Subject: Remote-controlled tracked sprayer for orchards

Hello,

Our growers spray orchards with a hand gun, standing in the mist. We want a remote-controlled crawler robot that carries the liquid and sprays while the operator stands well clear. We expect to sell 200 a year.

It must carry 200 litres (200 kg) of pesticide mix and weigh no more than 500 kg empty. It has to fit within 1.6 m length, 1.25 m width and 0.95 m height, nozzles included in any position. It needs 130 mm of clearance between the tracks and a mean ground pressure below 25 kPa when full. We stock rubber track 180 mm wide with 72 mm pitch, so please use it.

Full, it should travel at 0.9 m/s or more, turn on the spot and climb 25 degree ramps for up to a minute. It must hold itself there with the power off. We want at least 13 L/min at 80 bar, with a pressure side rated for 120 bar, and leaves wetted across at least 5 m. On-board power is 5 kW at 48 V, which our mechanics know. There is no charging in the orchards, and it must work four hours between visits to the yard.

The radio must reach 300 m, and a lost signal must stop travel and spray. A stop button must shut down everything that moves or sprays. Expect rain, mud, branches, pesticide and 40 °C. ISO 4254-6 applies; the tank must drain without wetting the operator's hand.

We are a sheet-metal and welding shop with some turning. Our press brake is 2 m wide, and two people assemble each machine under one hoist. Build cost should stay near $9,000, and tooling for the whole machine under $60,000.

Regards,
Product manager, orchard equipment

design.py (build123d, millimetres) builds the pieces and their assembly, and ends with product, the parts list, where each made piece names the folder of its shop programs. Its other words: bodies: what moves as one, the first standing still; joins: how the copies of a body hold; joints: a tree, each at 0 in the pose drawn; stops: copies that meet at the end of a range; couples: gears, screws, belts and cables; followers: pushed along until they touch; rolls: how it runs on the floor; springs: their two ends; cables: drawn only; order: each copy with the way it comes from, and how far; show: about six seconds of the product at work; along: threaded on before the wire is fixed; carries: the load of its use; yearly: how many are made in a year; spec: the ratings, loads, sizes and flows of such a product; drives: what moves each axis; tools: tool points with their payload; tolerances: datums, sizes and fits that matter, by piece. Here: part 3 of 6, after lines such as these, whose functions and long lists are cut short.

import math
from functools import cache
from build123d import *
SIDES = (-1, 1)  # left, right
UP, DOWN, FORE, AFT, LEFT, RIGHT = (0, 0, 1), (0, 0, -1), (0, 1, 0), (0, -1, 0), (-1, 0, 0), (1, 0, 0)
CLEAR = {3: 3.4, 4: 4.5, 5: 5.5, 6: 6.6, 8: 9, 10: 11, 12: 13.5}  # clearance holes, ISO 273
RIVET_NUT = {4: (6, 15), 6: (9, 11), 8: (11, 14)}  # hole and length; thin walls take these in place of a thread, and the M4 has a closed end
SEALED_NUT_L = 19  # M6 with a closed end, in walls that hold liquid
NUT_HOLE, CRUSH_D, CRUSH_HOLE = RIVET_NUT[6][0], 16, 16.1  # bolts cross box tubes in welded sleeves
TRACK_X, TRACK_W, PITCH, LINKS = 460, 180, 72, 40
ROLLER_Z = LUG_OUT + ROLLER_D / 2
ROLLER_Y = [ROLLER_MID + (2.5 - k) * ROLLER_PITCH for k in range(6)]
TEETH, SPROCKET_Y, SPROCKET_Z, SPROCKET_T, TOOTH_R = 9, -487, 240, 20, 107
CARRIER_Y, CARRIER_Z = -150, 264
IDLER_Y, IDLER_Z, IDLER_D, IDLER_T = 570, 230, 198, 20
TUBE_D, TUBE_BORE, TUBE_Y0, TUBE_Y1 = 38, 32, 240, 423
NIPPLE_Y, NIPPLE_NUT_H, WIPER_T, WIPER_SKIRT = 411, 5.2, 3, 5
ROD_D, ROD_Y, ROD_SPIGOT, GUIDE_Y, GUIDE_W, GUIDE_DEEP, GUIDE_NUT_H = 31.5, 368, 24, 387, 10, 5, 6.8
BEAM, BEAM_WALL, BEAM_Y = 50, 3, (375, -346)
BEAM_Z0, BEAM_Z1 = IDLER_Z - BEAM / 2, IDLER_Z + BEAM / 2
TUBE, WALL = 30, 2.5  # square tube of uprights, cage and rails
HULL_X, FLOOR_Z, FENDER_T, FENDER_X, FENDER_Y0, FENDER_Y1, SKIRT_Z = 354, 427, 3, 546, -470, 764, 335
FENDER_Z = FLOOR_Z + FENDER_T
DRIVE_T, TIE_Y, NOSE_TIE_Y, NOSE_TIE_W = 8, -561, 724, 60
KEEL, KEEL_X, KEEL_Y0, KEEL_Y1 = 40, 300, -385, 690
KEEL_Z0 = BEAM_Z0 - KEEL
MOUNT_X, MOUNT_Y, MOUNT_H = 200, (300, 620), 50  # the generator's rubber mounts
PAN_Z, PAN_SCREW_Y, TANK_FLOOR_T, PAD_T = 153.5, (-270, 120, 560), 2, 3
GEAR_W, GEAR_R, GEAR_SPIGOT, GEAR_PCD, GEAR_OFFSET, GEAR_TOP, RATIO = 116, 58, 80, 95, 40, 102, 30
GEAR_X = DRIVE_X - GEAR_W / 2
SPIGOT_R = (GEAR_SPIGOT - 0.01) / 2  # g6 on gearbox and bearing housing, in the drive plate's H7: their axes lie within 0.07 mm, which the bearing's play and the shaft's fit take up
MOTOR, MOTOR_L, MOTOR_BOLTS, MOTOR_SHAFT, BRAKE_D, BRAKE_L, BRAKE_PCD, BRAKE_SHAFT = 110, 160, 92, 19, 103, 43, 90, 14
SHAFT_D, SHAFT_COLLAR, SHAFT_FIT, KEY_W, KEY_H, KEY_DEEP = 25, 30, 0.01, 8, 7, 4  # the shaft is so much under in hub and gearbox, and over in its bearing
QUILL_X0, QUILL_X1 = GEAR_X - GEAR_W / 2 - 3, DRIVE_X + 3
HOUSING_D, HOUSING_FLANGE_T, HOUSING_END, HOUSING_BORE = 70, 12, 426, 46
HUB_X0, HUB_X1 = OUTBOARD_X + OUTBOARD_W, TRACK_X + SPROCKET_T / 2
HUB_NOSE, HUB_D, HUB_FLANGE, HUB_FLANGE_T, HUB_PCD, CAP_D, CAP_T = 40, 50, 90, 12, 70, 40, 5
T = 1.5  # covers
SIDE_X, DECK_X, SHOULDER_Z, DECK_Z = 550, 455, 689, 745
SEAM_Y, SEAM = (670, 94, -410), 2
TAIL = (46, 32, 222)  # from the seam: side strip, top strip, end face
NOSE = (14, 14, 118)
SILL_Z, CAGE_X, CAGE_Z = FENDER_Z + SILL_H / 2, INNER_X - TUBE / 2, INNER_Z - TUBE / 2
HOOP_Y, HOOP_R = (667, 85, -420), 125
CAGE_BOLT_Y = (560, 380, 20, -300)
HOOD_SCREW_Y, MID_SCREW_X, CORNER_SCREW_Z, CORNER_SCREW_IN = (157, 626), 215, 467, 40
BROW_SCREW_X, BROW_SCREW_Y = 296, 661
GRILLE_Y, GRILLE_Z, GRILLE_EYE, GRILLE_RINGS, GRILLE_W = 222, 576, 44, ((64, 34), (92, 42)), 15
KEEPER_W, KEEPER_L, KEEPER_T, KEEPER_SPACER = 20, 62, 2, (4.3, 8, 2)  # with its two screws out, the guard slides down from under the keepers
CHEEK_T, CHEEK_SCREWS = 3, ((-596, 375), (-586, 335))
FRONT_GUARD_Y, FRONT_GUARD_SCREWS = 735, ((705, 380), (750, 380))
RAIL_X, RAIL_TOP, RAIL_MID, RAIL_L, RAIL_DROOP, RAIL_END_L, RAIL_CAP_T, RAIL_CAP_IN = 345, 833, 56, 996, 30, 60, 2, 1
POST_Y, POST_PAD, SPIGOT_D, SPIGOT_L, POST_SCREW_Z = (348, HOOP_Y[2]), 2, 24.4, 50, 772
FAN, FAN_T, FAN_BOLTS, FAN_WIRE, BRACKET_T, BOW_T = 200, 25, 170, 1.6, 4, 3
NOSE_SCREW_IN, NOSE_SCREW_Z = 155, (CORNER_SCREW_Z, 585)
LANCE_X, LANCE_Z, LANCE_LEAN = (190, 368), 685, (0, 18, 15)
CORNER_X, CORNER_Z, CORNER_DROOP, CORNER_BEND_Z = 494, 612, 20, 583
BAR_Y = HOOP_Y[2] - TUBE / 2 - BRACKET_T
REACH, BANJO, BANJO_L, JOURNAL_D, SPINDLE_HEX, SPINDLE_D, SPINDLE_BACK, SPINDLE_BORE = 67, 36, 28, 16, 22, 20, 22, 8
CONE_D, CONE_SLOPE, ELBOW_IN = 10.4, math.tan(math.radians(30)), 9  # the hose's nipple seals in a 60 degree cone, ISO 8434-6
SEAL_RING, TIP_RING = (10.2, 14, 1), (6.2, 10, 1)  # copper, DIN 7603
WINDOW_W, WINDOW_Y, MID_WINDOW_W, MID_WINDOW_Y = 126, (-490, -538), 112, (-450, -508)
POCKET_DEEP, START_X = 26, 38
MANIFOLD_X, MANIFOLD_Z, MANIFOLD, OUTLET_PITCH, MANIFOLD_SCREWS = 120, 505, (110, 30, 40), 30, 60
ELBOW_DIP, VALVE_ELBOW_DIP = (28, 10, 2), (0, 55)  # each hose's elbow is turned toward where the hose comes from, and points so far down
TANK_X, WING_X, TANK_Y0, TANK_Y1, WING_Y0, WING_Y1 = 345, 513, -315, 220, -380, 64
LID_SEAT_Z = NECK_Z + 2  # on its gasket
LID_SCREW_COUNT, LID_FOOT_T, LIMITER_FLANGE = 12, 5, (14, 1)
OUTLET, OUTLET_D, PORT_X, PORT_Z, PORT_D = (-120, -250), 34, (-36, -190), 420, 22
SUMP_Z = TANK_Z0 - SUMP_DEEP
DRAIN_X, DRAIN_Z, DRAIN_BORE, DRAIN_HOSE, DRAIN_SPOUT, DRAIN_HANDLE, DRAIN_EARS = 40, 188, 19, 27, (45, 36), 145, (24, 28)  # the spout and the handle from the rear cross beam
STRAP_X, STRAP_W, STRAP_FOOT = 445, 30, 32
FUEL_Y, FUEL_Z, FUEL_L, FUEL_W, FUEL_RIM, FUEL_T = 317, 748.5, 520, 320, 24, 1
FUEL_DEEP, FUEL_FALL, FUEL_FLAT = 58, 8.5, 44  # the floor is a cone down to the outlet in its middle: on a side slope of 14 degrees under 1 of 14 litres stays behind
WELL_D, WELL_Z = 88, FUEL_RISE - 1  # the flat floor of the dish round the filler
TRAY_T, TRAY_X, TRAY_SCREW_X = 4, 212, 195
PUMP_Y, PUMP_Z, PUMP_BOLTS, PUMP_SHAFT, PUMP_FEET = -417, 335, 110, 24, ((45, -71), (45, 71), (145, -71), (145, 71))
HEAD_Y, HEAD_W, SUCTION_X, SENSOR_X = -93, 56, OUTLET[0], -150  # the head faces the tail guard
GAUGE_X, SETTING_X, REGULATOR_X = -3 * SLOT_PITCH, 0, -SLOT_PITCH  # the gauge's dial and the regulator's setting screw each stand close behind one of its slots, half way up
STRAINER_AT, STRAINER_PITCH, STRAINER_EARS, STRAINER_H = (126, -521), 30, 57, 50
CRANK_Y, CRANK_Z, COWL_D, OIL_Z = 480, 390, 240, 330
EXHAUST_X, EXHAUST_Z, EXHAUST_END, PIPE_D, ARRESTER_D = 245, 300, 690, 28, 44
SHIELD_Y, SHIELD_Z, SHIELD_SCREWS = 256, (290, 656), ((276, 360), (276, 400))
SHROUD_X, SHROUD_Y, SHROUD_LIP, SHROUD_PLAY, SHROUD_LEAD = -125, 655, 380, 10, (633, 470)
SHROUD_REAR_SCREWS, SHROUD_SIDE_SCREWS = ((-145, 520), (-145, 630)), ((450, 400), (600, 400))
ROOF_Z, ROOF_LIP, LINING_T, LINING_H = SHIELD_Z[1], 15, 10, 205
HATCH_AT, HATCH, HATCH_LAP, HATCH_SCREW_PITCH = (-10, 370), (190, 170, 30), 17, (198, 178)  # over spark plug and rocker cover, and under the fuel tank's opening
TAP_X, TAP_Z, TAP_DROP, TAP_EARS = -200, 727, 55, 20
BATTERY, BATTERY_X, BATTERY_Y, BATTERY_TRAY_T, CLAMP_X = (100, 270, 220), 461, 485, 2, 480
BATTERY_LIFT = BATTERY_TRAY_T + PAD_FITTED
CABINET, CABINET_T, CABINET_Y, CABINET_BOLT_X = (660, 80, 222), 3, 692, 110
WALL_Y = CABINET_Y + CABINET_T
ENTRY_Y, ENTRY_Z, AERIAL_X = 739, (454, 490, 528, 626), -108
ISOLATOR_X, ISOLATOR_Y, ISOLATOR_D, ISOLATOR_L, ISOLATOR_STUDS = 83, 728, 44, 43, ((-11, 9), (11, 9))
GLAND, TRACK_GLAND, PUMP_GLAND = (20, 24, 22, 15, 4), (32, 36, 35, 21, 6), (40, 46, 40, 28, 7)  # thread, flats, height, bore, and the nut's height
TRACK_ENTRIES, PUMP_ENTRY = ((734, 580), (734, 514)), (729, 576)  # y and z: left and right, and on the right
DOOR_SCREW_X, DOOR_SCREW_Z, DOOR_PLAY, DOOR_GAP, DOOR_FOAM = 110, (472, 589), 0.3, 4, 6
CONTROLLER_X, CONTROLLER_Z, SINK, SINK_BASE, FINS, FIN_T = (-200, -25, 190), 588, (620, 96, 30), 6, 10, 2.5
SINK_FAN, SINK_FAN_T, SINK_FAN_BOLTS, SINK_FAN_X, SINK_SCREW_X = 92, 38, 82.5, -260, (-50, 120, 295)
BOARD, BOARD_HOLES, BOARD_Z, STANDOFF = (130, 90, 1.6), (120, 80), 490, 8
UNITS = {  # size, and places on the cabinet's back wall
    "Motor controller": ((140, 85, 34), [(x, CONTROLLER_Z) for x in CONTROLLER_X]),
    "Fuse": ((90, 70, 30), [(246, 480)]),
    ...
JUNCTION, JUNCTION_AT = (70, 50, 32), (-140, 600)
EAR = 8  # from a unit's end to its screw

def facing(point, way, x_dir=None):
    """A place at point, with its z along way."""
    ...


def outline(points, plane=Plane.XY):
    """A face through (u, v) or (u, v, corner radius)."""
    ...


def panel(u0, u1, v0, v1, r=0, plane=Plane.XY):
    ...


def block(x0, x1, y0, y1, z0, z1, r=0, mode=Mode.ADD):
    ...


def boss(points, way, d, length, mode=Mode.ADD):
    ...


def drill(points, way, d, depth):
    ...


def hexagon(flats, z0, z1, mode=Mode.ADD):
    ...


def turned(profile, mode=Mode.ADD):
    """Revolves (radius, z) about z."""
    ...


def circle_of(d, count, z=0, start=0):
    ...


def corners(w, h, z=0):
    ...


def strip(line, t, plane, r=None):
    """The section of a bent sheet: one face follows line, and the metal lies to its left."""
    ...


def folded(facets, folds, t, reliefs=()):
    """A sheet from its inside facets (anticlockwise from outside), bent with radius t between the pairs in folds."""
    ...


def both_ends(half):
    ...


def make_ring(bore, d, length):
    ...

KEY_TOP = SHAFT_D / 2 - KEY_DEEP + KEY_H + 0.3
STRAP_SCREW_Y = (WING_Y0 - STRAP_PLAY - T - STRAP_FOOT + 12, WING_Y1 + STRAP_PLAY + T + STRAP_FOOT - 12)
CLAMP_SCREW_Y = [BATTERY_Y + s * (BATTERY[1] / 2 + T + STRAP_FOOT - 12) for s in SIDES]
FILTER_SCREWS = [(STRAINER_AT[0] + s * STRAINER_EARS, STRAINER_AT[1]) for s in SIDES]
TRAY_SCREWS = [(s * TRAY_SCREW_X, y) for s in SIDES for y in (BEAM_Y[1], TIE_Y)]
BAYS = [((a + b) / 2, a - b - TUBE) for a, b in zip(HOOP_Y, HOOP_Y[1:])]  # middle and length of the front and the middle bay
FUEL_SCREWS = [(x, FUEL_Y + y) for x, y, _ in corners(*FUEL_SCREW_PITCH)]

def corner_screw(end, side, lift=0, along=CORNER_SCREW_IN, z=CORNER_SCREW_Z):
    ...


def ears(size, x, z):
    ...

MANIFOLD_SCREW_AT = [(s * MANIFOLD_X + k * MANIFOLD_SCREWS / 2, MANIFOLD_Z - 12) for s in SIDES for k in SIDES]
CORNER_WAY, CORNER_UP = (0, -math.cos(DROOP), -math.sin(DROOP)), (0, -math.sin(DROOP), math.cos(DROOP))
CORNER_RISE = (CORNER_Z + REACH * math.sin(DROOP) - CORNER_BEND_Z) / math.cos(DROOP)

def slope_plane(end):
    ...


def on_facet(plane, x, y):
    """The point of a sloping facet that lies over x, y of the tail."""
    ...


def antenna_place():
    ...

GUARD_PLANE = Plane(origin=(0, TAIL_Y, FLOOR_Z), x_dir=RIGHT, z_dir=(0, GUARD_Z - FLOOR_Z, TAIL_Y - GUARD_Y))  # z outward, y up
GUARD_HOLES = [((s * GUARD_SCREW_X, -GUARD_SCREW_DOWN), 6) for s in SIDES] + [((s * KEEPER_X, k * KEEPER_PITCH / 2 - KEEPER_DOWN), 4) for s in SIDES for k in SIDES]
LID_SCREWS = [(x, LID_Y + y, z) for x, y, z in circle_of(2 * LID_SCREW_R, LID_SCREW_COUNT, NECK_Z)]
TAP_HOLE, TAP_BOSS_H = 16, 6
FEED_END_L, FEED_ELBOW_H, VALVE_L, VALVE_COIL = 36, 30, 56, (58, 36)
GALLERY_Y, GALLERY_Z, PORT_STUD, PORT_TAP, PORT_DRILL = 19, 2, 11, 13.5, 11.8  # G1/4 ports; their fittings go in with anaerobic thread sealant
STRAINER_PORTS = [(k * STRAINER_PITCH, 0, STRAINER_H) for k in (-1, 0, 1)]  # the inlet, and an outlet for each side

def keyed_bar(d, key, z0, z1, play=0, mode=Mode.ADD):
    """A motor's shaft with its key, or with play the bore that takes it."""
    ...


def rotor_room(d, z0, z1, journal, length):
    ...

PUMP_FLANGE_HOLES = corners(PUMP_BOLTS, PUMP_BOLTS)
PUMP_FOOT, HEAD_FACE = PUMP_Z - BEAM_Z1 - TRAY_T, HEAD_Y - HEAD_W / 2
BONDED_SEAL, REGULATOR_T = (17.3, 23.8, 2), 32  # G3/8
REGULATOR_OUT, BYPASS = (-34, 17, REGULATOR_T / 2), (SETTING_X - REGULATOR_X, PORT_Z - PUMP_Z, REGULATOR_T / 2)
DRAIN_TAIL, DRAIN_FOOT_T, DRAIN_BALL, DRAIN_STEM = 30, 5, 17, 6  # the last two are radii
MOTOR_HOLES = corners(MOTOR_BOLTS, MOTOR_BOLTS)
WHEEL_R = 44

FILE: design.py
def make_gearbox_case():
    """x along the output, z up to the motor."""
    half = GEAR_W / 2
    with BuildPart() as case:
        boss([(-half, 0, 0)], RIGHT, 2 * GEAR_R - 2, GEAR_W)
        boss([(-half - 3, 0, 0)], RIGHT, 2 * SPIGOT_R, GEAR_W + 6)
        block(-36, 36, GEAR_OFFSET - 36, GEAR_OFFSET + 36, 0, GEAR_TOP - 14, 16)
        block(-MOTOR / 2, MOTOR / 2, GEAR_OFFSET - MOTOR / 2, GEAR_OFFSET + MOTOR / 2, GEAR_TOP - 14, GEAR_TOP, 6)
        drill([(-half - 3, 0, 0)], RIGHT, 40.1, GEAR_W + 6)
        drill([(-15.2, 0, 0)], RIGHT, 2 * WHEEL_R + 4, 30.4)
        drill([(0, GEAR_OFFSET, GEAR_TOP)], DOWN, 30.1, GEAR_TOP - 30)
        drill([(0, GEAR_OFFSET, 70.2)], DOWN, 44, 10.4)
        drill([(x, GEAR_OFFSET + y, GEAR_TOP) for x, y, _ in MOTOR_HOLES], DOWN, 8, 14)
        for s in SIDES:
            drill([(s * half, y, z) for y, z, _ in circle_of(GEAR_PCD, 4, 0, 45)], (-s, 0, 0), 8, 18)
    return case.part


def make_gearbox_output():
    half = GEAR_W / 2 + 3
    with BuildPart() as output:
        turned(both_ends([(WHEEL_R, 15), (20, 15), (20, half), (SHAFT_D / 2, half)]))
        block(0, KEY_TOP, -KEY_W / 2, KEY_W / 2, -half, half, mode=Mode.SUBTRACT)
    return output.part


def make_gearbox_input():
    with BuildPart() as quill:
        turned([(0, 37 - GEAR_TOP), (15, 37 - GEAR_TOP), (15, 60 - GEAR_TOP), (21, 60 - GEAR_TOP), (21, 70 - GEAR_TOP), (15, 70 - GEAR_TOP), (15, -1), (0, -1)])
        keyed_bar(MOTOR_SHAFT, 6, -38, 0, 0.2, Mode.SUBTRACT)
    return quill.part


MOTOR_GLAND_Z = 118


def make_track_motor():
    with BuildPart() as motor:
        block(-MOTOR / 2, MOTOR / 2, -MOTOR / 2, MOTOR / 2, 0, MOTOR_L, 6)
        for x, y, _ in MOTOR_HOLES:
            block(1.17 * x - 17, 1.17 * x + 17, 1.17 * y - 17, 1.17 * y + 17, 10, MOTOR_L, 9, Mode.SUBTRACT)
        boss([(0, 0, MOTOR_GLAND_Z)], RIGHT, 28, MOTOR / 2 + 12)
        drill(MOTOR_HOLES, UP, CLEAR[8], 10)
        drill(circle_of(BRAKE_PCD, 3, MOTOR_L, 60), DOWN, 5, 12)
        rotor_room(56, 24.8, 125.2, 20, MOTOR_L)
    return motor.part


def make_track_rotor():
    with BuildPart() as rotor:
        turned([(0, 0), (10, 0), (10, 25), (28, 25), (28, 125), (10, 125), (10, MOTOR_L), (0, MOTOR_L)])
        keyed_bar(MOTOR_SHAFT, 6, -36, 0)
        keyed_bar(BRAKE_SHAFT, 5, MOTOR_L, MOTOR_L + 20)
    return rotor.part


RELEASE_ANGLE = 120  # one step of the brake's screws: the lever points aft and inward, to the tail guard's opening


def make_brake_body():
    with BuildPart() as brake:
        turned([(39, 0), (BRAKE_D / 2, 0), (BRAKE_D / 2, BRAKE_L, 2), (0, BRAKE_L), (0, 24), (16, 24), (16, 7.2), (39, 7.2)])
        for d, start, length in ((8, BRAKE_D / 2 - 5, 50), (16, BRAKE_D / 2 + 45, 16)):
            boss(circle_of(2 * start, 1, 26, RELEASE_ANGLE), circle_of(2, 1, 0, RELEASE_ANGLE)[0], d, length)
        drill(circle_of(BRAKE_PCD, 3, 0, 60), UP, CLEAR[5], BRAKE_L)
    return brake.part


def make_brake_disc():
    with BuildPart() as disc:
        turned([(0, 0.1), (38, 0.1), (38, 7.1), (14, 7.1), (14, 20), (0, 20)])
        keyed_bar(BRAKE_SHAFT, 5, 0, 20, 0.2, Mode.SUBTRACT)
    return disc.part


SKID_Z, SKID_T, PORT_YZ = BEAM_Z0 + MOUNT_H, 5, (370, 558)
CYLINDER_PLANE = Plane(origin=(-45, CRANK_Y, CRANK_Z), x_dir=RIGHT, z_dir=(0, -math.cos(math.radians(55)), math.sin(math.radians(55))))

def make_engine():
    with BuildPart() as engine:
        for y in MOUNT_Y:
            block(-MOUNT_X - 25, MOUNT_X + 25, y - 25, y + 25, SKID_Z, SKID_Z + SKID_T, 8)
            block(-120, 40, y - 20, y + 20, SKID_Z, SKID_Z + 16)
        block(-120, 40, MOUNT_Y[0] - 20, MOUNT_Y[1] + 20, SKID_Z + 14, SKID_Z + 26)
        extrude(panel(CRANK_Y - 110, CRANK_Y + 120, SKID_Z + 20, CRANK_Z + 95, 45, Plane.YZ.offset(-115)), 145)  # crankcase
        extrude(panel(-42, 42, -42, 42, 20, CYLINDER_PLANE), 215)
        for z in range(125, 205, 13):
            extrude(panel(-62, 62, -58, 58, 14, CYLINDER_PLANE.offset(z)), 4)
        extrude(panel(-50, 50, -45, 45, 14, CYLINDER_PLANE.offset(205)), 35)  # rocker cover
        boss([CYLINDER_PLANE.from_local_coords((0, 36, 192))], (0, 1, 3), 22, 58)  # spark plug and its cap
        boss([(-115, CRANK_Y, CRANK_Z)], LEFT, COWL_D, 70)  # fan cowl
        boss([(-185, CRANK_Y, CRANK_Z)], LEFT, 160, 36)
        boss([(0, CRANK_Y + 100, OIL_Z)], FORE, 24, 92)  # oil filler
        boss([(0, CRANK_Y + 192, OIL_Z)], FORE, 32, 16)  # dipstick
        boss([(25, *PORT_YZ)], LEFT, 44, 195)  # exhaust port and carburettor
        block(-250, -165, 335, 480, 520, 640, 22)  # air cleaner
        drill([(s * MOUNT_X, y, SKID_Z) for s in SIDES for y in MOUNT_Y], UP, CLEAR[10], SKID_T)
    return engine.part


def make_alternator():
    with BuildPart() as alternator:
        turned([(0, 0), (85, 0), (100, 25), (100, 135), (80, 155), (0, 155)])
        for z in range(35, 130, 16):
            turned([(95, z), (106, z), (106, z + 5), (95, z + 5)])
        block(-150, -90, -35, 35, 50, 130, 6)  # starter and charge controller, with the terminals
    return alternator.part


def make_muffler():
    x, y = EXHAUST_X, 540
    with BuildPart() as muffler:
        extrude(panel(335, 500, 520, 620, 35, Plane.YZ.offset(50)), 170)
        boss([(25, *PORT_YZ)], RIGHT, 28, 35)
        extrude(strip([(510, 590), (510, 632), (325, 632), (325, 540)], 1, Plane.YZ.offset(45), 30), 180)  # heat guard, toward both tanks
        boss([(u, v, 619) for u in (80, 190) for v in (385, 450)], UP, 10, 12.5)
        with BuildLine() as pipe:
            FilletPolyline((215, 465, 570), (x, 465, 570), (x, y, 510), (x, y, EXHAUST_Z), (x, EXHAUST_END, EXHAUST_Z), radius=20)
        sweep(Plane.YZ.offset(215) * Pos(465, 570) * Face(Wire.make_circle(PIPE_D / 2)), pipe.line)
    return muffler.part


def make_spark_arrester():
    """z forward from the pipe's end."""
    with BuildPart() as arrester:
        turned([(PIPE_D / 2, -25), (PIPE_D / 2 + 3, -25), (PIPE_D / 2 + 3, 0), (ARRESTER_D / 2, 10), (ARRESTER_D / 2, 82), (ARRESTER_D / 2 - 1, 82), (ARRESTER_D / 2 - 1, 11), (PIPE_D / 2 - 1, 2), (PIPE_D / 2 - 1, 0), (PIPE_D / 2, 0)])
    return arrester.part


def make_rubber_mount():
    with BuildPart() as mount:
        boss([(0, 0, 0)], UP, 50, MOUNT_H)
        drill([(0, 0, 0)], UP, 10, 12)
        drill([(0, 0, MOUNT_H)], DOWN, 10, 12)
    return mount.part


def make_heat_shield():
    low, high = SHIELD_Z
    with BuildPart() as shield:
        extrude(strip([(-HULL_X, 34), (-HULL_X, 0), (HULL_X, 0), (HULL_X, 34)], T, Plane.XY.offset(low)), high - low)
        drill([(-HULL_X, y - SHIELD_Y, z) for y, z in SHIELD_SCREWS], RIGHT, CLEAR[6], 2 * HULL_X)
        drill([(x, 0, z) for x, z in SHROUD_REAR_SCREWS], FORE, NUT_HOLE, T)
    return shield.part


def make_engine_shroud():
    (low, high), rear, side, (y, z) = SHIELD_Z, SHIELD_Y + T, HULL_X - T, PORT_YZ
    with BuildPart() as shroud:
        extrude(strip([(SHROUD_X - 35, rear), (SHROUD_X, rear), (SHROUD_X, SHROUD_Y), (side, SHROUD_Y), (side, SHIELD_Y + 36)], T, Plane.XY.offset(low)), high - low)
        block(SHROUD_X - T, HULL_X, SHROUD_Y - 2 * T, SHROUD_Y + T, low, SHROUD_LIP, mode=Mode.SUBTRACT)
        block(0, HULL_X, y, SHROUD_Y, low, SHROUD_LIP, mode=Mode.SUBTRACT)
        block(SHROUD_X - T, SHROUD_X, y, CRANK_Y + COWL_D / 2 + SHROUD_PLAY, low, CRANK_Z, mode=Mode.SUBTRACT)
        block(0, HULL_X, rear, BEAM_Y[0] + BEAM / 2, low, FENDER_Z + 2, mode=Mode.SUBTRACT)  # over the upright
        drill([(SHROUD_X, CRANK_Y, CRANK_Z)], LEFT, COWL_D + 2 * SHROUD_PLAY, T)
        extrude(panel(y - 30, y + 30, low - 20, z + 30, 15, Plane.YZ.offset(SHROUD_X)), -T, mode=Mode.SUBTRACT)  # round the carburettor
        drill([(SHROUD_X - T, *SHROUD_LEAD)], RIGHT, RUBBER_GROMMET_HOLE, 2 * HULL_X)
        drill([(u, rear, v) for u, v in SHROUD_REAR_SCREWS], FORE, CLEAR[6], T)
        drill([(side, u, v) for u, v in SHROUD_SIDE_SCREWS], RIGHT, NUT_HOLE, T)
    return shroud.part


HATCH_SCREWS = [(HATCH_AT[0] + x, HATCH_AT[1] + y) for x, y, _ in corners(*HATCH_SCREW_PITCH)]


def hatch_block(more, z0, z1, mode=Mode.ADD):
    """The hatch's opening, so much larger all round."""
    (x, y), (w, length, r) = HATCH_AT, HATCH
    block(x - w / 2 - more, x + w / 2 + more, y - length / 2 - more, y + length / 2 + more, z0, z1, r if more <= 0 else 10, mode)


def make_engine_roof():
    """Its lip hangs behind the heat shield, so that no drip gets in."""
    rear = SHIELD_Y - T
    with BuildPart() as roof:
        extrude(strip([(rear, -ROOF_LIP), (rear, 0), (SHROUD_Y + T, 0)], T, Plane.YZ.offset(SHROUD_X - T)), HULL_X - SHROUD_X + T)
        hatch_block(0, 0, T, Mode.SUBTRACT)
        drill([(x, y, 0) for x, y in HATCH_SCREWS], UP, NUT_HOLE, T)
    return roof.part


def make_engine_hatch():
    with BuildPart() as hatch:
        hatch_block(HATCH_LAP, 0, T)
        drill([(x, y, 0) for x, y in HATCH_SCREWS], UP, CLEAR[6], T)
    return hatch.part


def make_hatch_lining():
    with BuildPart() as lining:
        hatch_block(-1, -LINING_T, 0)
    return lining.part


LINING_X = (SHROUD_X + 2, HULL_X - T - 2)


def make_roof_lining():
    with BuildPart() as lining:
        block(*LINING_X, SHIELD_Y + 2 * T, SHROUD_Y - 2, -LINING_T, 0, 3)
        hatch_block(0, -LINING_T, 0, Mode.SUBTRACT)
        drill([(x, y, 0) for x, y in HATCH_SCREWS], DOWN, NUT_HOLE + 4, LINING_T)
    return lining.part


def make_wall_lining():
    with BuildPart() as lining:
        block(*LINING_X, -LINING_H, 0, 0, LINING_T, 3)
    return lining.part


FUEL_ELBOW_DROP, FUEL_COUPLING_L = 9, 52


def make_fuel_outlet():
    """Points to the left."""
    axis = (0, 0, -FUEL_ELBOW_DROP)
    with BuildPart() as outlet:
        turned([(0, 8), (5, 8), (5, 0), (8, 0), (8, -FUEL_ELBOW_DROP - 7), (0, -FUEL_ELBOW_DROP - 7)])
        boss([axis], LEFT, 8, FUEL_COUPLING_L)
        boss([(-14, 0, axis[2])], LEFT, 14, 24)
        drill([(0, 0, 8)], DOWN, 5, FUEL_ELBOW_DROP + 11)
        drill([axis], LEFT, 4, FUEL_COUPLING_L)
    return outlet.part


def make_fuel_tap():
    """About its bracket on the front hoop: the body hangs under the tube, with its lever forward and both tails aft."""
    with BuildPart() as tap:
        extrude(panel(-TAP_EARS - 7, TAP_EARS + 7, -TAP_DROP, 7, 3, Plane.XZ), -3)
        block(-17, 17, -10, 16, -TAP_DROP - 11, -TAP_DROP + 11, 4)
        boss([(0, 16, -TAP_DROP)], FORE, 10, 6)
        block(-6, 32, 22, 28, -TAP_DROP - 5, -TAP_DROP + 5, 2)
        boss([(s * 10, -10, -TAP_DROP) for s in SIDES], AFT, 8, 22)
        drill([(s * 10, 4, -TAP_DROP) for s in SIDES], AFT, 4, 36)
        drill([(-13, 2, -TAP_DROP)], RIGHT, 5, 26)
        drill([(s * TAP_EARS, 0, 0) for s in SIDES], FORE, CLEAR[4], 3)
    return tap.part


POLE, POLE_COLLAR, POLE_STUD, TERMINAL_FUSE, POLE_CAP = (32, 100), 2, 12, (32, 60, 32), (24, 24)  # from the battery's middle; plus is at +y


def make_battery():
    w, length, h = BATTERY
    with BuildPart() as battery:
        extrude(panel(-length / 2, length / 2, 0, h, 4, Plane.YZ), w / 2, both=True)
        for d, high in ((18, POLE_COLLAR), (8, POLE_COLLAR + POLE_STUD)):
            boss([(-POLE[0], s * POLE[1], h) for s in SIDES], UP, d, high)
    return battery.part


def make_terminal_fuse():
    w, length, h = TERMINAL_FUSE
    with BuildPart() as fuse:
        block(-w / 2, w / 2, -length / 2, length / 2, 0, h, 5)
        drill([(0, 0, 0)], UP, 8, POLE_STUD + 2)
    return fuse.part


def make_pole_cap():
    d, h = POLE_CAP
    with BuildPart() as cap:
        turned([(4, 0), (d / 2, 0), (d / 2, h, 4), (0, h), (0, POLE_STUD + 2), (4, POLE_STUD + 2)])
    return cap.part


DOOR_SCREW_Y, DOOR_Y = CABINET_Y + CABINET[1] - 9, CABINET_Y + CABINET[1] + DOOR_GAP
CABINET_TOP = FLOOR_Z + CABINET[2]
ENTRIES, ENTRY_PLAY = [(-1, z) for z in ENTRY_Z] + [(1, z) for z in ENTRY_Z[::3]], 0.4
CONTROLLER_EARS, *OTHER_EARS = [[ear for p in places for ear in ears(size, *p)] for size, places in UNITS.values()]
UNIT_EARS = sum(OTHER_EARS, [])


def make_cabinet():
    """Back, floor and roof; the two ends are welded on all round."""
    half, depth, low, high = CABINET[0] / 2 - CABINET_T, CABINET[1] - CABINET_T, FLOOR_Z + CABINET_T, CABINET_TOP - CABINET_T
    with BuildPart() as cabinet:
        extrude(strip([(depth, low), (0, low), (0, high), (depth, high)], CABINET_T, Plane.YZ), half, both=True)
        drill([(x, 0, z) for x, z in CONTROLLER_EARS], AFT, CLEAR[4], CABINET_T)
        drill([(x, 0, z) for x, z in UNIT_EARS], AFT, RIVET_NUT[4][0], CABINET_T)
        drill([(x, 0, BOARD_Z + z) for x, z, _ in corners(*BOARD_HOLES)], AFT, 3, CABINET_T)
        drill([(s * DOOR_SCREW_X, DOOR_SCREW_Y - WALL_Y, FLOOR_Z) for s in SIDES], UP, RIVET_NUT[4][0], CABINET[2])
        drill([(s * CABINET_BOLT_X, NOSE_TIE_Y - WALL_Y, FLOOR_Z) for s in SIDES], UP, CLEAR[10], CABINET_T)
        drill([(AERIAL_X, ENTRY_Y - WALL_Y, CABINET_TOP)], DOWN, GLAND[0] + ENTRY_PLAY, CABINET_T)
        drill([(ISOLATOR_X, ISOLATOR_Y - WALL_Y, CABINET_TOP)], DOWN, ISOLATOR_D + 0.5, CABINET_T)
    return cabinet.part


def make_cabinet_end(side):
    front, r = CABINET_Y + CABINET[1], 2 * CABINET_T
    with BuildPart() as end:
        extrude(outline([(CABINET_Y, FLOOR_Z, r), (front, FLOOR_Z), (front, CABINET_TOP), (CABINET_Y, CABINET_TOP, r)], Plane.YZ), CABINET_T)
        drill([(0, ENTRY_Y, z) for s, z in ENTRIES if s == side], RIGHT, GLAND[0] + ENTRY_PLAY, CABINET_T)
        drill([(0, *TRACK_ENTRIES[side > 0])], RIGHT, TRACK_GLAND[0] + ENTRY_PLAY, CABINET_T)
        drill([(0, DOOR_SCREW_Y, z) for z in DOOR_SCREW_Z], RIGHT, RIVET_NUT[4][0], CABINET_T)
        if side > 0:
            drill([(0, *PUMP_ENTRY)], RIGHT, PUMP_GLAND[0] + ENTRY_PLAY, CABINET_T)
    return end.part


def make_left_cabinet_end():
    return make_cabinet_end(-1)


def make_right_cabinet_end():
    return make_cabinet_end(1)


def sink_section():
    """A comb: its base lies on y = 0, and its fins point to -y."""
    _, high, deep = SINK
    roots = [k * (high - FIN_T) / (FINS - 1) - high / 2 for k in range(FINS)]
    comb = [p for z in roots for p in ((-SINK_BASE, z), (-deep, z), (-deep, z + FIN_T), (-SINK_BASE, z + FIN_T))]
    return [(0, -high / 2), *comb[1:-1], (0, high / 2)]


SINK_FAN_SCREWS = [(SINK_FAN_X + x, z) for x, z, _ in corners(SINK_FAN_BOLTS, SINK_FAN_BOLTS)]  # all of these lie in the two outer channels
SINK_COVER_SCREWS = [(x, s * SINK_FAN_BOLTS / 2) for x in SINK_SCREW_X for s in SIDES]


def make_heat_sink():
    with BuildPart() as sink:
        extrude(outline(sink_section(), Plane.YZ), SINK[0] / 2, both=True)
        drill([(x, 0, 0) for x, _ in CONTROLLER_EARS] + [(x, 0, z) for x, z in SINK_FAN_SCREWS + SINK_COVER_SCREWS], AFT, 4, SINK_BASE)
    return sink.part


def make_heat_sink_cover():
    """Lies on the fins' tips, and shuts their left end."""
    length, high, deep = SINK
    with BuildPart() as cover:
        extrude(strip([(length / 2, -deep), (-length / 2 - T, -deep), (-length / 2 - T, -0.5)], T, Plane.XY), high / 2, both=True)
        drill([(SINK_FAN_X, -deep, 0)], AFT, SINK_FAN - 6, T)
        drill([(x, -deep, z) for x, z in SINK_FAN_SCREWS + SINK_COVER_SCREWS], AFT, CLEAR[4], T)
    return cover.part


def make_isolator_body():
    with BuildPart() as body:
        turned([(0, -ISOLATOR_L), (ISOLATOR_D / 2, -ISOLATOR_L), (ISOLATOR_D / 2, 0), (27, 0), (27, 6, 2), (0, 6)])
        boss([(x, y, -ISOLATOR_L) for x, y in ISOLATOR_STUDS], DOWN, 12, 16)
        drill([(0, 0, 6)], DOWN, 10.1, 20.1)
        block(-1.5, 12, -1.5, 12, -10.1, -5.9, mode=Mode.SUBTRACT)  # the key's lug turns a quarter in here
    return body.part


def make_isolator_key():
    with BuildPart() as key:
        boss([(0, 0, -14)], UP, 10, 24)
        block(0, 10, -1.5, 1.5, -10, -6)
        block(-22, 22, -5, 5, 8, 26, 4)
    return key.part


def make_cabinet_door():  # four lips keep its edges straight, and eight screws squeeze its gasket
    x, z0, z1, lip = CABINET[0] / 2 + DOOR_PLAY, FLOOR_Z - DOOR_PLAY, CABINET_TOP + DOOR_PLAY, 20
    face = [(x, 0, z0), (-x, 0, z0), (-x, 0, z1), (x, 0, z1)]
    walls = [[b, a, (a[0], -lip, a[2]), (b[0], -lip, b[2])] for a, b in zip(face, face[1:] + face[:1])]
    with BuildPart() as door:
        add(folded([face, *walls], [(0, k) for k in range(1, 5)], T, face))
        drill([(-x - T, DOOR_SCREW_Y - DOOR_Y, z) for z in DOOR_SCREW_Z], RIGHT, CLEAR[4], 2 * (x + T))
        drill([(s * DOOR_SCREW_X, DOOR_SCREW_Y - DOOR_Y, z0 - T) for s in SIDES], UP, CLEAR[4], z1 - z0 + 2 * T)
    return door.part


def make_door_gasket():
    w, _, h = CABINET
    with BuildPart() as gasket:
        block(-w / 2, w / 2, -h / 2, h / 2, 0, DOOR_FOAM, 3)
        block(12 - w / 2, w / 2 - 12, 12 - h / 2, h / 2 - 12, 0, DOOR_FOAM, 4, Mode.SUBTRACT)
    return gasket.part


def make_unit(size, studs=()):
    """A potted unit on a base with two ears."""
    w, h, d = size
    with BuildPart() as unit:
        block(-w / 2 - 2 * EAR, w / 2 + 2 * EAR, -min(h, 40) / 2, min(h, 40) / 2, 0, 3, 3)
        block(-w / 2, w / 2, -h / 2, h / 2, 0, d, 3)
        if studs:
            boss([(x, y, d - 6) for x, y in studs], UP, 12, 22)
        drill([(x, 0, 0) for x, _ in ears(size, 0, 0)], UP, CLEAR[4], 3)
    return unit.part


def make_control_board():
    with BuildPart() as board:
        block(-BOARD[0] / 2, BOARD[0] / 2, -BOARD[1] / 2, BOARD[1] / 2, 0, BOARD[2])
        drill(corners(*BOARD_HOLES), UP, 3.2, BOARD[2])
    return board.part


def make_standoff():
    with BuildPart() as standoff:
        hexagon(5.5, 0, STANDOFF)
        boss([(0, 0, 0)], DOWN, 3, 5)
        drill([(0, 0, STANDOFF)], DOWN, 3, 6)
    return standoff.part


def make_gland(d, flats, high, bore, nut_h):
    with BuildPart() as gland:
        turned([(0, -nut_h - 6), (d / 2, -nut_h - 6), (d / 2, 0), (flats / 2 - 0.5, 0), (flats / 2 - 0.5, high, 4), (0, high)])
        hexagon(flats, 0, 5)
        hexagon(flats, 8, high - 6)
        drill([(0, 0, high)], DOWN, bore, high + nut_h + 6)
    return gland.part


def make_gland_nut(d, flats, high, bore, nut_h):
    return make_nut(d, flats, nut_h)


def make_antenna():
    with BuildPart() as antenna:
        turned([(0, -10), (6, -10), (6, 0), (20, 0), (16, 26, 10), (0, 26)])
    return antenna.part


def make_fan_frame(size, t, bolts):
    with BuildPart() as frame:
        block(-size / 2, size / 2, -size / 2, size / 2, 0, t, 0.06 * size)
        drill([(0, 0, 0)], UP, 0.96 * size, t)
        with PolarLocations(0, 2, 45, 180):
            Box(size, 0.04 * size, 3, align=(Align.CENTER, Align.CENTER, Align.MIN))
        turned([(0, 0), (size / 5, 0), (size / 5, 3), (4, 3), (4, t - 2), (11, t - 2), (11, t), (0, t)])
        drill(corners(bolts, bolts), UP, CLEAR[4], t)
    return frame.part


def make_fan_guard(size, bolts):
    """Wire rings, 8 mm apart."""
    eye = bolts / math.sqrt(2)
    with BuildPart() as guard:
        with BuildSketch() as wires:
            for r in [10.5 + 9.5 * k for k in range(size // 20)]:
                add(Circle(r + FAN_WIRE, mode=Mode.PRIVATE) - Circle(r, mode=Mode.PRIVATE))
            with PolarLocations((eye + 11) / 2, 4, 45):
                Rectangle(eye - 11, 2 * FAN_WIRE)
            with Locations(*corners(bolts, bolts)):
                Circle(4.5)
        extrude(wires.sketch, FAN_WIRE)
        drill(corners(bolts, bolts), UP, CLEAR[4], FAN_WIRE)
    return guard.part


def make_fan_impeller(size, t):
    with BuildPart() as impeller:
        turned([(0, 3.2), (0.21 * size, 3.2), (0.21 * size, t - 2.2, 3), (0, t - 2.2)])
        with Locations(*[Rot(0, 0, 360 * k / 7) * Pos(0.32 * size, 0, (t + 1) / 2) * Rot(22, 0, 0) for k in range(7)]):
            Box(0.28 * size, size / 5, 2)
        drill([(0, 0, 0)], UP, 8.1, t)
    return impeller.part


def make_stop_body():
    with BuildPart() as body:
        turned([(0, -47), (11, -47), (11, 0), (14.75, 0), (14.75, 11, 1.2), (9.2, 11), (9.2, 0), (0, 0)])
    return body.part


def make_stop_head():
    with BuildPart() as head:
        turned([(0, 5), (9, 5), (9, 20), (15, 20), (15, 34, 7), (0, 34)])
    return head.part


def make_start_switch():
    with BuildPart() as switch:
        block(-6.5, 6.5, -4, 4, -15, -2)
        turned([(0, -2), (3, -2), (3, 6), (1.4, 6), (2.4, 26, 1), (0, 26)])
    return switch.part


# ---------------------------------------------------------------- standard parts

SOCKET_HEAD = {3: 5.5, 4: 7, 5: 8.5, 6: 10, 8: 13, 10: 16}  # ISO 4762
BUTTON_HEAD = {3: (5.7, 1.65), 4: (7.6, 2.2), 5: (9.5, 2.75), 6: (10.5, 3.3)}  # ISO 7380
HEX_HEAD = {8: (13, 5.3), 10: (16, 6.4)}  # ISO 4017


@cache
def make_screw(kind, d, length):
    with BuildPart() as screw:
        boss([(0, 0, 0)], DOWN, d, length)
        if kind == "ISO4017":
            hexagon(HEX_HEAD[d][0], 0, HEX_HEAD[d][1])
        else:
            w, h = (SOCKET_HEAD[d], d) if kind == "ISO4762" else BUTTON_HEAD[d]
            turned([(0, 0), (w / 2, 0), (w / 2, h), (0, h)] if kind == "ISO4762" else [(0, 0), (w / 2, 0), (w / 2, 0.15 * h), (0.42 * w, 0.6 * h), (0.24 * w, h), (0, h)])
            with BuildSketch(Plane.XY.offset(h)):
                RegularPolygon(d * (0.38 if kind == "ISO4762" else 0.3), 6, major_radius=False)
            extrude(amount=-0.6 * h, mode=Mode.SUBTRACT)
    return screw.part


@cache
def make_nut(d, flats, high):
    with BuildPart() as nut:
        hexagon(flats, 0, high)
        drill([(0, 0, 0)], UP, d, high)
    return nut.part


@cache
def make_lock_nut():
    d, flats, body, high = 10, 16, 8.4, 11.4  # ISO 7040
    with BuildPart() as nut:
        add(make_nut(d, flats, body))
        turned([(d / 2, body), (0.47 * flats, body), (0.4 * flats, high), (d / 2, high)])
    return nut.part


def make_rivet_nut(d, sealed=False):
    hole, length = RIVET_NUT[d][0], SEALED_NUT_L if sealed else RIVET_NUT[d][1]
    with BuildPart() as nut:
        turned([(d / 2, 0), (hole / 2, 0), (hole / 2, 0.5 - length), (hole / 2 - 0.5, -length), (d / 2, -length)])
        if d == 4 or sealed:
            boss([(0, 0, -length)], UP, d, 1)
    return nut.part


GREASE_NIPPLE_D = 6  # thread, major diameter
GREASE_NIPPLE_DEEP = 5.5  # length of the thread
GREASE_NIPPLE_AF = 7  # hexagon, across flats
GREASE_NIPPLE_BODY = 3  # height of the hexagon
GREASE_NIPPLE_ANGLE = 0  # the head's lean from the thread's axis
GREASE_NIPPLE_Z = 3  # height at which the head's axis leaves the thread's
GREASE_NIPPLE_OUT = 0  # along the head's axis to its foot
GREASE_NIPPLE_HEAD = 6.5  # diameter of the head's bead, which the coupler grips


def make_grease_nipple_nipple():
    lean = math.radians(GREASE_NIPPLE_ANGLE)
    along = (math.sin(lean), 0, math.cos(lean))
    with BuildPart() as nipple:
        Cylinder(GREASE_NIPPLE_D / 2, GREASE_NIPPLE_DEEP, align=(Align.CENTER, Align.CENTER, Align.MAX))
        chamfer(nipple.edges().group_by(Axis.Z)[0], 0.6)
        with BuildSketch():
            RegularPolygon(GREASE_NIPPLE_AF / 2, 6, major_radius=False, rotation=30)  # a flat faces +x
        extrude(amount=GREASE_NIPPLE_BODY)
        with BuildSketch(Plane(origin=(0, 0, GREASE_NIPPLE_Z), x_dir=(along[2], 0, -along[0]), z_dir=(0, -1, 0))):  # half the head
            f = GREASE_NIPPLE_OUT
            Polygon((0, 0), (3, 0), (3, f), (2.45, f + 1.4), (2.45, f + 2.8), (GREASE_NIPPLE_HEAD / 2, f + 3.8), (GREASE_NIPPLE_HEAD / 2, f + 4.9), (1.6, f + 7.5), (0, f + 7.5), align=None)
        revolve(axis=Axis((0, 0, GREASE_NIPPLE_Z), along))
        with Locations(Plane(origin=(0, 0, GREASE_NIPPLE_Z), x_dir=(along[2], 0, -along[0]), z_dir=along).offset(GREASE_NIPPLE_OUT + 7.5)):
            Cylinder(1, 1, mode=Mode.SUBTRACT)
            with Locations((0, 0, -0.9)):
                Sphere(0.9)  # the ball that closes it
        with Locations((0, 0, -GREASE_NIPPLE_DEEP)):
            Cylinder(1.25, GREASE_NIPPLE_DEEP + GREASE_NIPPLE_Z, align=(Align.CENTER, Align.CENTER, Align.MIN), mode=Mode.SUBTRACT)
    return nipple.part


RUBBER_GROMMET_HOLE = 16  # hole in the panel
RUBBER_GROMMET_T = 1.5  # panel thickness
RUBBER_GROMMET_BORE = 12  # bore, for the cable
RUBBER_GROMMET_OD = 21  # flange diameter
RUBBER_GROMMET_F = 2  # flange thickness, each side
RUBBER_GROMMET_H = 5.5  # height over all
RUBBER_GROMMET_SKIN = 0  # skin that closes the bore at the outer face, 0 if open


def make_rubber_grommet_grommet():
    with BuildPart() as grommet:
        with Locations((0, 0, RUBBER_GROMMET_F / 2), (0, 0, -RUBBER_GROMMET_T - RUBBER_GROMMET_F / 2)):
            Cylinder(RUBBER_GROMMET_OD / 2, RUBBER_GROMMET_F)
        fillet(grommet.edges(), 0.4 * RUBBER_GROMMET_F)
        with Locations((0, 0, -RUBBER_GROMMET_T / 2)):
            Cylinder(RUBBER_GROMMET_HOLE / 2, RUBBER_GROMMET_T)  # the groove that the panel sits in
        with Locations((0, 0, RUBBER_GROMMET_F - RUBBER_GROMMET_SKIN)):
            Cylinder(RUBBER_GROMMET_BORE / 2, RUBBER_GROMMET_H - RUBBER_GROMMET_SKIN, align=(Align.CENTER, Align.CENTER, Align.MAX), mode=Mode.SUBTRACT)
        rims = grommet.edges().filter_by(GeomType.CIRCLE).filter_by(lambda e: abs(e.radius - RUBBER_GROMMET_BORE / 2) < 0.01).sort_by(Axis.Z)
        fillet(rims[:1] if RUBBER_GROMMET_SKIN else rims, 0.2 * RUBBER_GROMMET_F)
    return grommet.part


def make_o_ring():
    with BuildPart() as ring:
        Torus(7.25, 1)
    return ring.part


def make_inner_ring(bore, width):
    return make_ring(bore, bore + 8.6, width)


def make_outer_ring(bore, d, width):
    with BuildPart() as ring:
        add(make_ring(bore + 8.7, d, width))
        drill([(0, 0, 0), (0, 0, width - 0.3)], UP, d - 8, 0.3)
    return ring.part


# ---------------------------------------------------------------- places

def across(side, y, z, x=TRACK_X):
    """On an axis across the robot: z outward, x up."""
    return facing((side * x, y, z), (side, 0, 0), UP)


def on_drive(x):
    return [across(s, SPROCKET_Y, SPROCKET_Z, x) for s in SIDES]


def on_tensioner(y, way=FORE):
    return [facing((s * TRACK_X, y, IDLER_Z), way, (s, 0, 0)) for s in SIDES]


def on_bar(x, z, out=0):
    return facing((x, BAR_Y - out, z), AFT, RIGHT)


def on_wall(x, z, out=0):
    return facing((x, WALL_Y + out, z), FORE, LEFT)


def spot(place, *point):
    return tuple(round(v, 2) for v in (place * Pos(*point)).position)


def heading(place):
    return tuple(round(v, 4) for v in Plane(place).z_dir)


FLIP, ALONG, STAND = Rot(0, 180, 0), Rot(0, 0, 90), Rot(0, -90, 0)
ROLLERS = [across(s, y, z) for s in SIDES for y, z in [(y, ROLLER_Z) for y in ROLLER_Y] + [(CARRIER_Y, CARRIER_Z)]]
IDLERS = [across(s, IDLER_Y, IDLER_Z) for s in SIDES]
AXLES = ROLLERS + IDLERS
NIPPLES = [facing((s * (TRACK_X - TUBE_D / 2), NIPPLE_Y, IDLER_Z), (-s, 0, 0), UP) for s in SIDES]
MOTORS = [facing((s * GEAR_X, SPROCKET_Y + GEAR_OFFSET, SPROCKET_Z + GEAR_TOP), UP, (s, 0, 0)) for s in SIDES]
CAPS = on_drive(HUB_X1) + [p * FLIP for p in on_drive(QUILL_X0)]
PUMP = facing((0, PUMP_Y, PUMP_Z), RIGHT, FORE)
HEAD_TOP = (PUMP_Y + HEAD_Y, PUMP_Z + 35)
TAIL_PLACE, NOSE_PLACE = Pos(0, SEAM_Y[2], 0), Pos(0, SEAM_Y[0], 0) * Rot(0, 0, 180)
POCKET = TAIL_PLACE * facing(on_facet(slope_plane(TAIL), 0, sum(MID_WINDOW_Y) / 2), slope_plane(TAIL).z_dir, RIGHT) * Pos(0, 0, -POCKET_DEEP)
ANTENNA = NOSE_PLACE * antenna_place() * Pos(0, 0, T)
GUARD = GUARD_PLANE.location
RAILS = [Pos(s * RAIL_X, RAIL_MID, RAIL_TOP - TUBE / 2) * ALONG for s in SIDES]
RAIL_ENDS = [p * Rot(0, 0, a) * Pos(RAIL_L / 2, 0, 0) * Rot(0, RAIL_DROOP, 0) for p in RAILS for a in (0, 180)]
POSTS = [(s * RAIL_X, y) for s in SIDES for y in POST_Y]
SILLS = [[Pos(s * CAGE_X, mid, SILL_Z) * ALONG * Rot(90 + 90 * s, 0, 0) for s in SIDES] for mid, _ in BAYS]
FANS = [facing((s * (CAGE_X - TUBE / 2), GRILLE_Y, GRILLE_Z), (s, 0, 0), (0, s, 0)) for s in SIDES]
SPINDLES = [p for s in SIDES for p in [on_bar(s * x, LANCE_Z) for x in LANCE_X] + [facing(Vector(s * CORNER_X, BAR_Y, CORNER_BEND_Z) + Vector(CORNER_UP) * CORNER_RISE, CORNER_WAY, RIGHT)]]
OUTWARD = [-s for s in SIDES for _ in LANCE_LEAN]
LEANS = [way * a for way, a in zip(OUTWARD, 2 * LANCE_LEAN)]
BANJOS = [p * Pos(0, 0, REACH) * Rot(0, 0, a) for p, a in zip(SPINDLES, LEANS)]
LANCES = [p * Pos(0, BANJO / 2 + SEAL_RING[2], 0) * Rot(-90, 0, 0) for p in BANJOS]
ELBOWS = [p * Pos(0, 0, ELBOW_IN - SPINDLE_BACK) * Rot(0, 0, way * (90 - dip)) * FLIP for p, way, dip in zip(SPINDLES, OUTWARD, 2 * ELBOW_DIP)]
MANIFOLDS = [Pos(s * MANIFOLD_X, BAR_Y + BRACKET_T, MANIFOLD_Z) for s in SIDES]
HOSE_ENDS = [p * Pos(s * k * OUTLET_PITCH, GALLERY_Y, MANIFOLD[2] / 2) for s, p in zip(SIDES, MANIFOLDS) for k in (-1, 0, 1)]
VALVES = [on_bar(s * MANIFOLD_X, MANIFOLD_Z, -BRACKET_T) for s in SIDES]
GAUGE, DELIVERY = [facing((x, PUMP_Y + HEAD_FACE, PUMP_Z), AFT, RIGHT) for x in (GAUGE_X, REGULATOR_X)]
REGULATOR, STRAINER = DELIVERY * Pos(0, 0, BONDED_SEAL[2]), Pos(*STRAINER_AT, BEAM_Z1 + TRAY_T)
SUCTION_FILTER = Pos(SUCTION_X, PUMP_Y + HEAD_Y, PUMP_Z - 32)
FEED_ENDS = [REGULATOR * facing(REGULATOR_OUT, FORE), *[STRAINER * Pos(*p) for p in STRAINER_PORTS]]
FEED_ELBOWS = [p * Pos(0, 0, VALVE_L) * Rot(0, 0, -dip) for p, dip in zip(VALVES, VALVE_ELBOW_DIP)]
PORTS = [facing((x, TANK_Y0, PORT_Z), AFT, RIGHT) for x in PORT_X]
SUMP_OUTLET, DRAIN = Pos(*OUTLET, SUMP_Z), facing((DRAIN_X, BEAM_Y[1] - BEAM / 2, DRAIN_Z), AFT, RIGHT)
FUEL = Pos(0, FUEL_Y, FUEL_Z)
FILLER = FUEL * Pos(0, 0, WELL_Z)
BATTERIES = [Pos(s * BATTERY_X, BATTERY_Y, FENDER_Z) * Rot(0, 0, 90 - 90 * s) for s in SIDES]
PLUS, MINUS = [[p * Pos(-POLE[0], s * POLE[1], BATTERY_LIFT + BATTERY[2] + POLE_COLLAR) for p in BATTERIES] for s in (1, -1)]
FUEL_OUTLET, TAP = FUEL * Pos(0, 0, -FUEL_DEEP - TAP_BOSS_H), Pos(TAP_X, HOOP_Y[0] + TUBE / 2, TAP_Z)
ISOLATOR = Pos(ISOLATOR_X, ISOLATOR_Y, CABINET_TOP)
STRAPS = [Pos(s * STRAP_X, (WING_Y0 + WING_Y1) / 2, FENDER_Z) for s in SIDES]
MOUNTS = [(s * MOUNT_X, y) for s in SIDES for y in MOUNT_Y]

GLANDS = [facing((s * CABINET[0] / 2, ENTRY_Y, z), (s, 0, 0), UP) for s, z in ENTRIES] + [Pos(AERIAL_X, ENTRY_Y, CABINET_TOP)]
*TRACK_GLANDS, PUMP_GLAND_AT = [facing((s * CABINET[0] / 2, *entry), (s, 0, 0), UP) for s, entry in zip((*SIDES, 1), (*TRACK_ENTRIES, PUMP_ENTRY))]
GLAND_NUT = Pos(0, 0, -CABINET_T) * FLIP
HEAT_SINK = Pos(0, CABINET_Y, CONTROLLER_Z)
SINK_FAN_AT = HEAT_SINK * facing((SINK_FAN_X, -SINK[2] - T, 0), AFT, RIGHT)
NOSE_TABS = [NOSE_PLACE * Pos(0, 0, z) * Rot(0, 90 - 90 * s, 0) for s in SIDES for z in NOSE_SCREW_Z]
BOARD_POSTS = [on_wall(x, BOARD_Z + z) for x, z, _ in corners(*BOARD_HOLES)]

SCREWS = {  # size, and the places of the heads
    "Keel bolt": ("ISO4017 M10x110", [facing((s * KEEL_X, y, KEEL_Z0), DOWN) for s in SIDES for y in BEAM_Y]),
    "Pan screw, thread lock": ("ISO7380 M6x25", [facing((s * KEEL_X, y, PAN_Z), DOWN) for s in SIDES for y in PAN_SCREW_Y]),
    "Guide screw, thread lock": ("ISO4762 M8x20", [facing((s * TRACK_X, GUIDE_Y, BEAM_Z0 - GUIDE_NUT_H), DOWN) for s in SIDES]),
    "Gearbox screw, thread lock": ("ISO4762 M8x35", [p * Pos(*q) for p in on_drive(HULL_X + HOUSING_FLANGE_T) for q in circle_of(GEAR_PCD, 4, 0, 45)]),
    "Sprocket bolt, thread lock": ("ISO4017 M8x30", [p * Pos(*q) for p in on_drive(HUB_X1) for q in circle_of(HUB_PCD, 6)]),
    "Shaft bolt, thread lock": ("ISO4017 M10x20", [p * Pos(0, 0, CAP_T) for p in CAPS]),
    "Motor screw, thread lock": ("ISO4762 M8x20", [p * Pos(x, y, 10) for p in MOTORS for x, y, _ in MOTOR_HOLES]),
    "Brake screw, thread lock": ("ISO4762 M5x50", [p * Pos(*q) for p in MOTORS for q in circle_of(BRAKE_PCD, 3, MOTOR_L + BRAKE_L, 60)]),
    "Tray screw, thread lock": ("ISO7380 M6x16", [Pos(x, y, BEAM_Z1 + TRAY_T) for x, y in TRAY_SCREWS] + [Pos(x, y, BEAM_Z1 + 2 * TRAY_T) for x, y in FILTER_SCREWS]),
    "Drain screw, thread lock": ("ISO7380 M6x16", [DRAIN * Pos(s * DRAIN_EARS[0], DRAIN_EARS[1], DRAIN_FOOT_T) for s in SIDES]),
    "Pump screw, thread lock": ("ISO4762 M8x25", [PUMP * Pos(x, y, -12) * FLIP for x, y, _ in PUMP_FLANGE_HOLES]),
    "Pump foot screw, thread lock": ("ISO4762 M8x20", [Pos(x, PUMP_Y + y, BEAM_Z1 + TRAY_T + 6) for x, y in PUMP_FEET]),
    "Mount bolt, thread lock": ("ISO4017 M10x50", [facing((x, y, KEEL_Z0), DOWN) for x, y in MOUNTS]),
    "Generator bolt, thread lock": ("ISO4017 M10x16", [Pos(x, y, SKID_Z + SKID_T) for x, y in MOUNTS]),
    "Shield screw, thread lock": ("ISO7380 M6x12", [facing((s * (HULL_X - T), y, z), (-s, 0, 0)) for s in SIDES for y, z in SHIELD_SCREWS]),
    "Shroud screw, thread lock": ("ISO7380 M6x12", [facing((x, SHIELD_Y + 2 * T, z), FORE) for x, z in SHROUD_REAR_SCREWS] + [facing((HULL_X + FENDER_T, y, z), RIGHT) for y, z in SHROUD_SIDE_SCREWS]),
    "Hatch screw, nylon patch": ("ISO7380 M6x12", [Pos(x, y, ROOF_Z + 2 * T) for x, y in HATCH_SCREWS]),
    "Strap screw, thread lock": ("ISO7380 M6x12", [Pos(s * x, y, FENDER_Z + T) for x, ys in ((STRAP_X, STRAP_SCREW_Y), (CLAMP_X, CLAMP_SCREW_Y)) for s in SIDES for y in ys]),
    "Cabinet bolt": ("ISO4017 M10x60", [facing((s * CABINET_BOLT_X, NOSE_TIE_Y, FLOOR_Z - KEEL), DOWN) for s in SIDES]),
    "Unit screw, nylon patch": ("ISO7380 M4x12", [on_wall(x, z, 3) for x, z in UNIT_EARS + CONTROLLER_EARS]),
    "Sink cover screw, nylon patch": ("ISO7380 M4x30", [HEAT_SINK * facing((x, -SINK[2] - T, z), AFT) for x, z in SINK_COVER_SCREWS]),
    "Sink fan screw, nylon patch": ("ISO4762 M4x70", [SINK_FAN_AT * Pos(*p) for p in corners(SINK_FAN_BOLTS, SINK_FAN_BOLTS, SINK_FAN_T + FAN_WIRE)]),
    "Board screw, nylon patch": ("ISO7380 M3x6", [p * Pos(0, 0, STANDOFF + BOARD[2]) for p in BOARD_POSTS]),
    "Door screw, thread lock": ("ISO7380 M4x12", [facing((s * (CABINET[0] / 2 + DOOR_PLAY + T), DOOR_SCREW_Y, z), (s, 0, 0)) for s in SIDES for z in DOOR_SCREW_Z]
                   + [facing((s * DOOR_SCREW_X, DOOR_SCREW_Y, z + k * (DOOR_PLAY + T)), (0, 0, k)) for k, z in zip(SIDES, (FLOOR_Z, CABINET_TOP)) for s in SIDES]),
    "Cage bolt": ("ISO4017 M10x60", [facing((s * CAGE_X, y, FLOOR_Z), DOWN) for s in SIDES for y in CAGE_BOLT_Y]),
    "Fuel tank screw, nylon patch": ("ISO7380 M6x12", [Pos(x, y, FUEL_Z + FUEL_T) for x, y in FUEL_SCREWS]),
    "Tap screw, nylon patch": ("ISO7380 M4x12", [TAP * facing((s * TAP_EARS, 3, 0), FORE) for s in SIDES]),
    "Fan screw, nylon patch": ("ISO7380 M4x35", [p * Pos(*q) for p in FANS for q in corners(FAN_BOLTS, FAN_BOLTS, FAN_T + FAN_WIRE)]),
    "Manifold screw, thread lock": ("ISO7380 M6x20", [on_bar(x, z) for x, z in MANIFOLD_SCREW_AT]),
    "Apron screw, nylon patch": ("ISO7380 M4x8", [on_bar(x, z, 3) for x, z in ears(JUNCTION, *JUNCTION_AT)]),
    "Cheek screw, thread lock": ("ISO7380 M6x12", [facing((s * (HULL_X + CHEEK_T), y, z), (s, 0, 0)) for s in SIDES for y, z in CHEEK_SCREWS]),
    "Tail guard screw, nylon patch": ("ISO7380 M6x12", [GUARD * Pos(*p) for p, d in GUARD_HOLES if d == 6]),
    "Guard screw, thread lock": ("ISO7380 M6x12", [facing((s * (HULL_X + FENDER_T + T), y, z), (s, 0, 0)) for s in SIDES for y, z in FRONT_GUARD_SCREWS]),
    "Keeper screw, thread lock": ("ISO7380 M4x12", [GUARD * Pos(*p, KEEPER_SPACER[2] + KEEPER_T - T) for p, d in GUARD_HOLES if d == 4]),
    "Cover screw, thread lock": ("ISO7380 M6x12", [Pos(s * RAIL_X, y, DECK_Z) for s in SIDES for y in HOOD_SCREW_Y] + [Pos(s * MID_SCREW_X, HOOP_Y[1], DECK_Z) for s in SIDES] + [Pos(0, HOOP_Y[2], DECK_Z)]
                    + [facing((s * SIDE_X, y, z), (s, 0, 0)) for s in SIDES for y, z in [(y, SILL_Z) for y in HOOD_SCREW_Y] + [(HOOP_Y[2] - 4, CORNER_SCREW_Z)]]
                    + [TAIL_PLACE * facing(*corner_screw(TAIL, s, T)) for s in SIDES] + [NOSE_PLACE * facing(*corner_screw(NOSE, s, T, NOSE_SCREW_IN, z)) for s in SIDES for z in NOSE_SCREW_Z]
                    + [Pos(s * BROW_SCREW_X, BROW_SCREW_Y, DECK_Z) for s in SIDES]),
    "Post screw, thread lock": ("ISO7380 M6x20", [facing((x, y + TUBE / 2, POST_SCREW_Z), FORE) for x, y in POSTS]),
    "Lid screw, nylon patch": ("ISO7380 M6x20", [Pos(x, y, LID_SEAT_Z + LID_FOOT_T + LIMITER_FLANGE[1]) for x, y, _ in LID_SCREWS]),
}


def behind(name, depth, hosts, first=0):
    """The rivet nuts under a row of screws, each with the copy that holds it."""
    return [(p * Pos(0, 0, -depth), host) for p, host in zip(SCREWS[name][1][first:], hosts)]


def sides(name, count=1):
    """A left and a right copy, each so many times."""
    return [name.format(side=side, k=k) for k, side in ((1, "Left"), (2, "Right")) for _ in range(count)]


RIVET_NUTS = {  # of each kind, those that are set at one step
    "Rivet nut": {
        "frame": behind("Pan screw, thread lock", KEEL_Z0 - PAN_Z, sides("Keel-{k}", 3)) + behind("Tray screw, thread lock", TRAY_T, 2 * ["Rear cross beam-1", "Tail tie-1"])
        + behind("Strap screw, thread lock", T, 2 * sides("{side} fender-1", 2)) + behind("Shield screw, thread lock", T, sides("{side} fender-1", 2))
        + behind("Guard screw, thread lock", T, sides("{side} fender-1", 2)) + behind("Drain screw, thread lock", DRAIN_FOOT_T, 2 * ["Rear cross beam-1"]),
        "tray": behind("Tray screw, thread lock", TRAY_T, 2 * ["Pump tray-1"], 4),
        "shield": behind("Shroud screw, thread lock", T, 2 * ["Heat shield-1"]),
        "shroud": behind("Shroud screw, thread lock", FENDER_T, 2 * ["Engine shroud-1"], 2) + behind("Hatch screw, nylon patch", T, 4 * ["Engine roof-1"]),
        "cage": behind("Cover screw, thread lock", T, [*sides("Front roof tube-{k}", 2), "Middle hoop-1", "Middle hoop-1", "Rear hoop-1", *[host for sill in sides("Front sill-{k}") for host in (sill, sill, "Rear hoop-1")],
                                                       *2 * ["Tail bow-1"], *[f"Nose tab-{k}" for k in range(1, 5)], *2 * ["Front hoop-1"]]),
        "cheeks": behind("Tail guard screw, nylon patch", T, sides("{side} cheek-1"))},
    "Closed rivet nut": {
        "cabinet": behind("Unit screw, nylon patch", 3, len(UNIT_EARS) * ["Cabinet-1"]) + behind("Door screw, thread lock", T + DOOR_PLAY, sides("{side} cabinet end-1", 2) + 4 * ["Cabinet-1"]),
        "cage": behind("Tap screw, nylon patch", 3, 2 * ["Front hoop-1"]),
        "cheeks": behind("Keeper screw, thread lock", KEEPER_SPACER[2] + KEEPER_T, sides("{side} cheek-1", 2))},
    "Sealed rivet nut": {
        "tank": [(Pos(*p), "Spray tank-1") for p in LID_SCREWS]},
}
NUTS = {name: sum(steps.values(), []) for name, steps in RIVET_NUTS.items()}
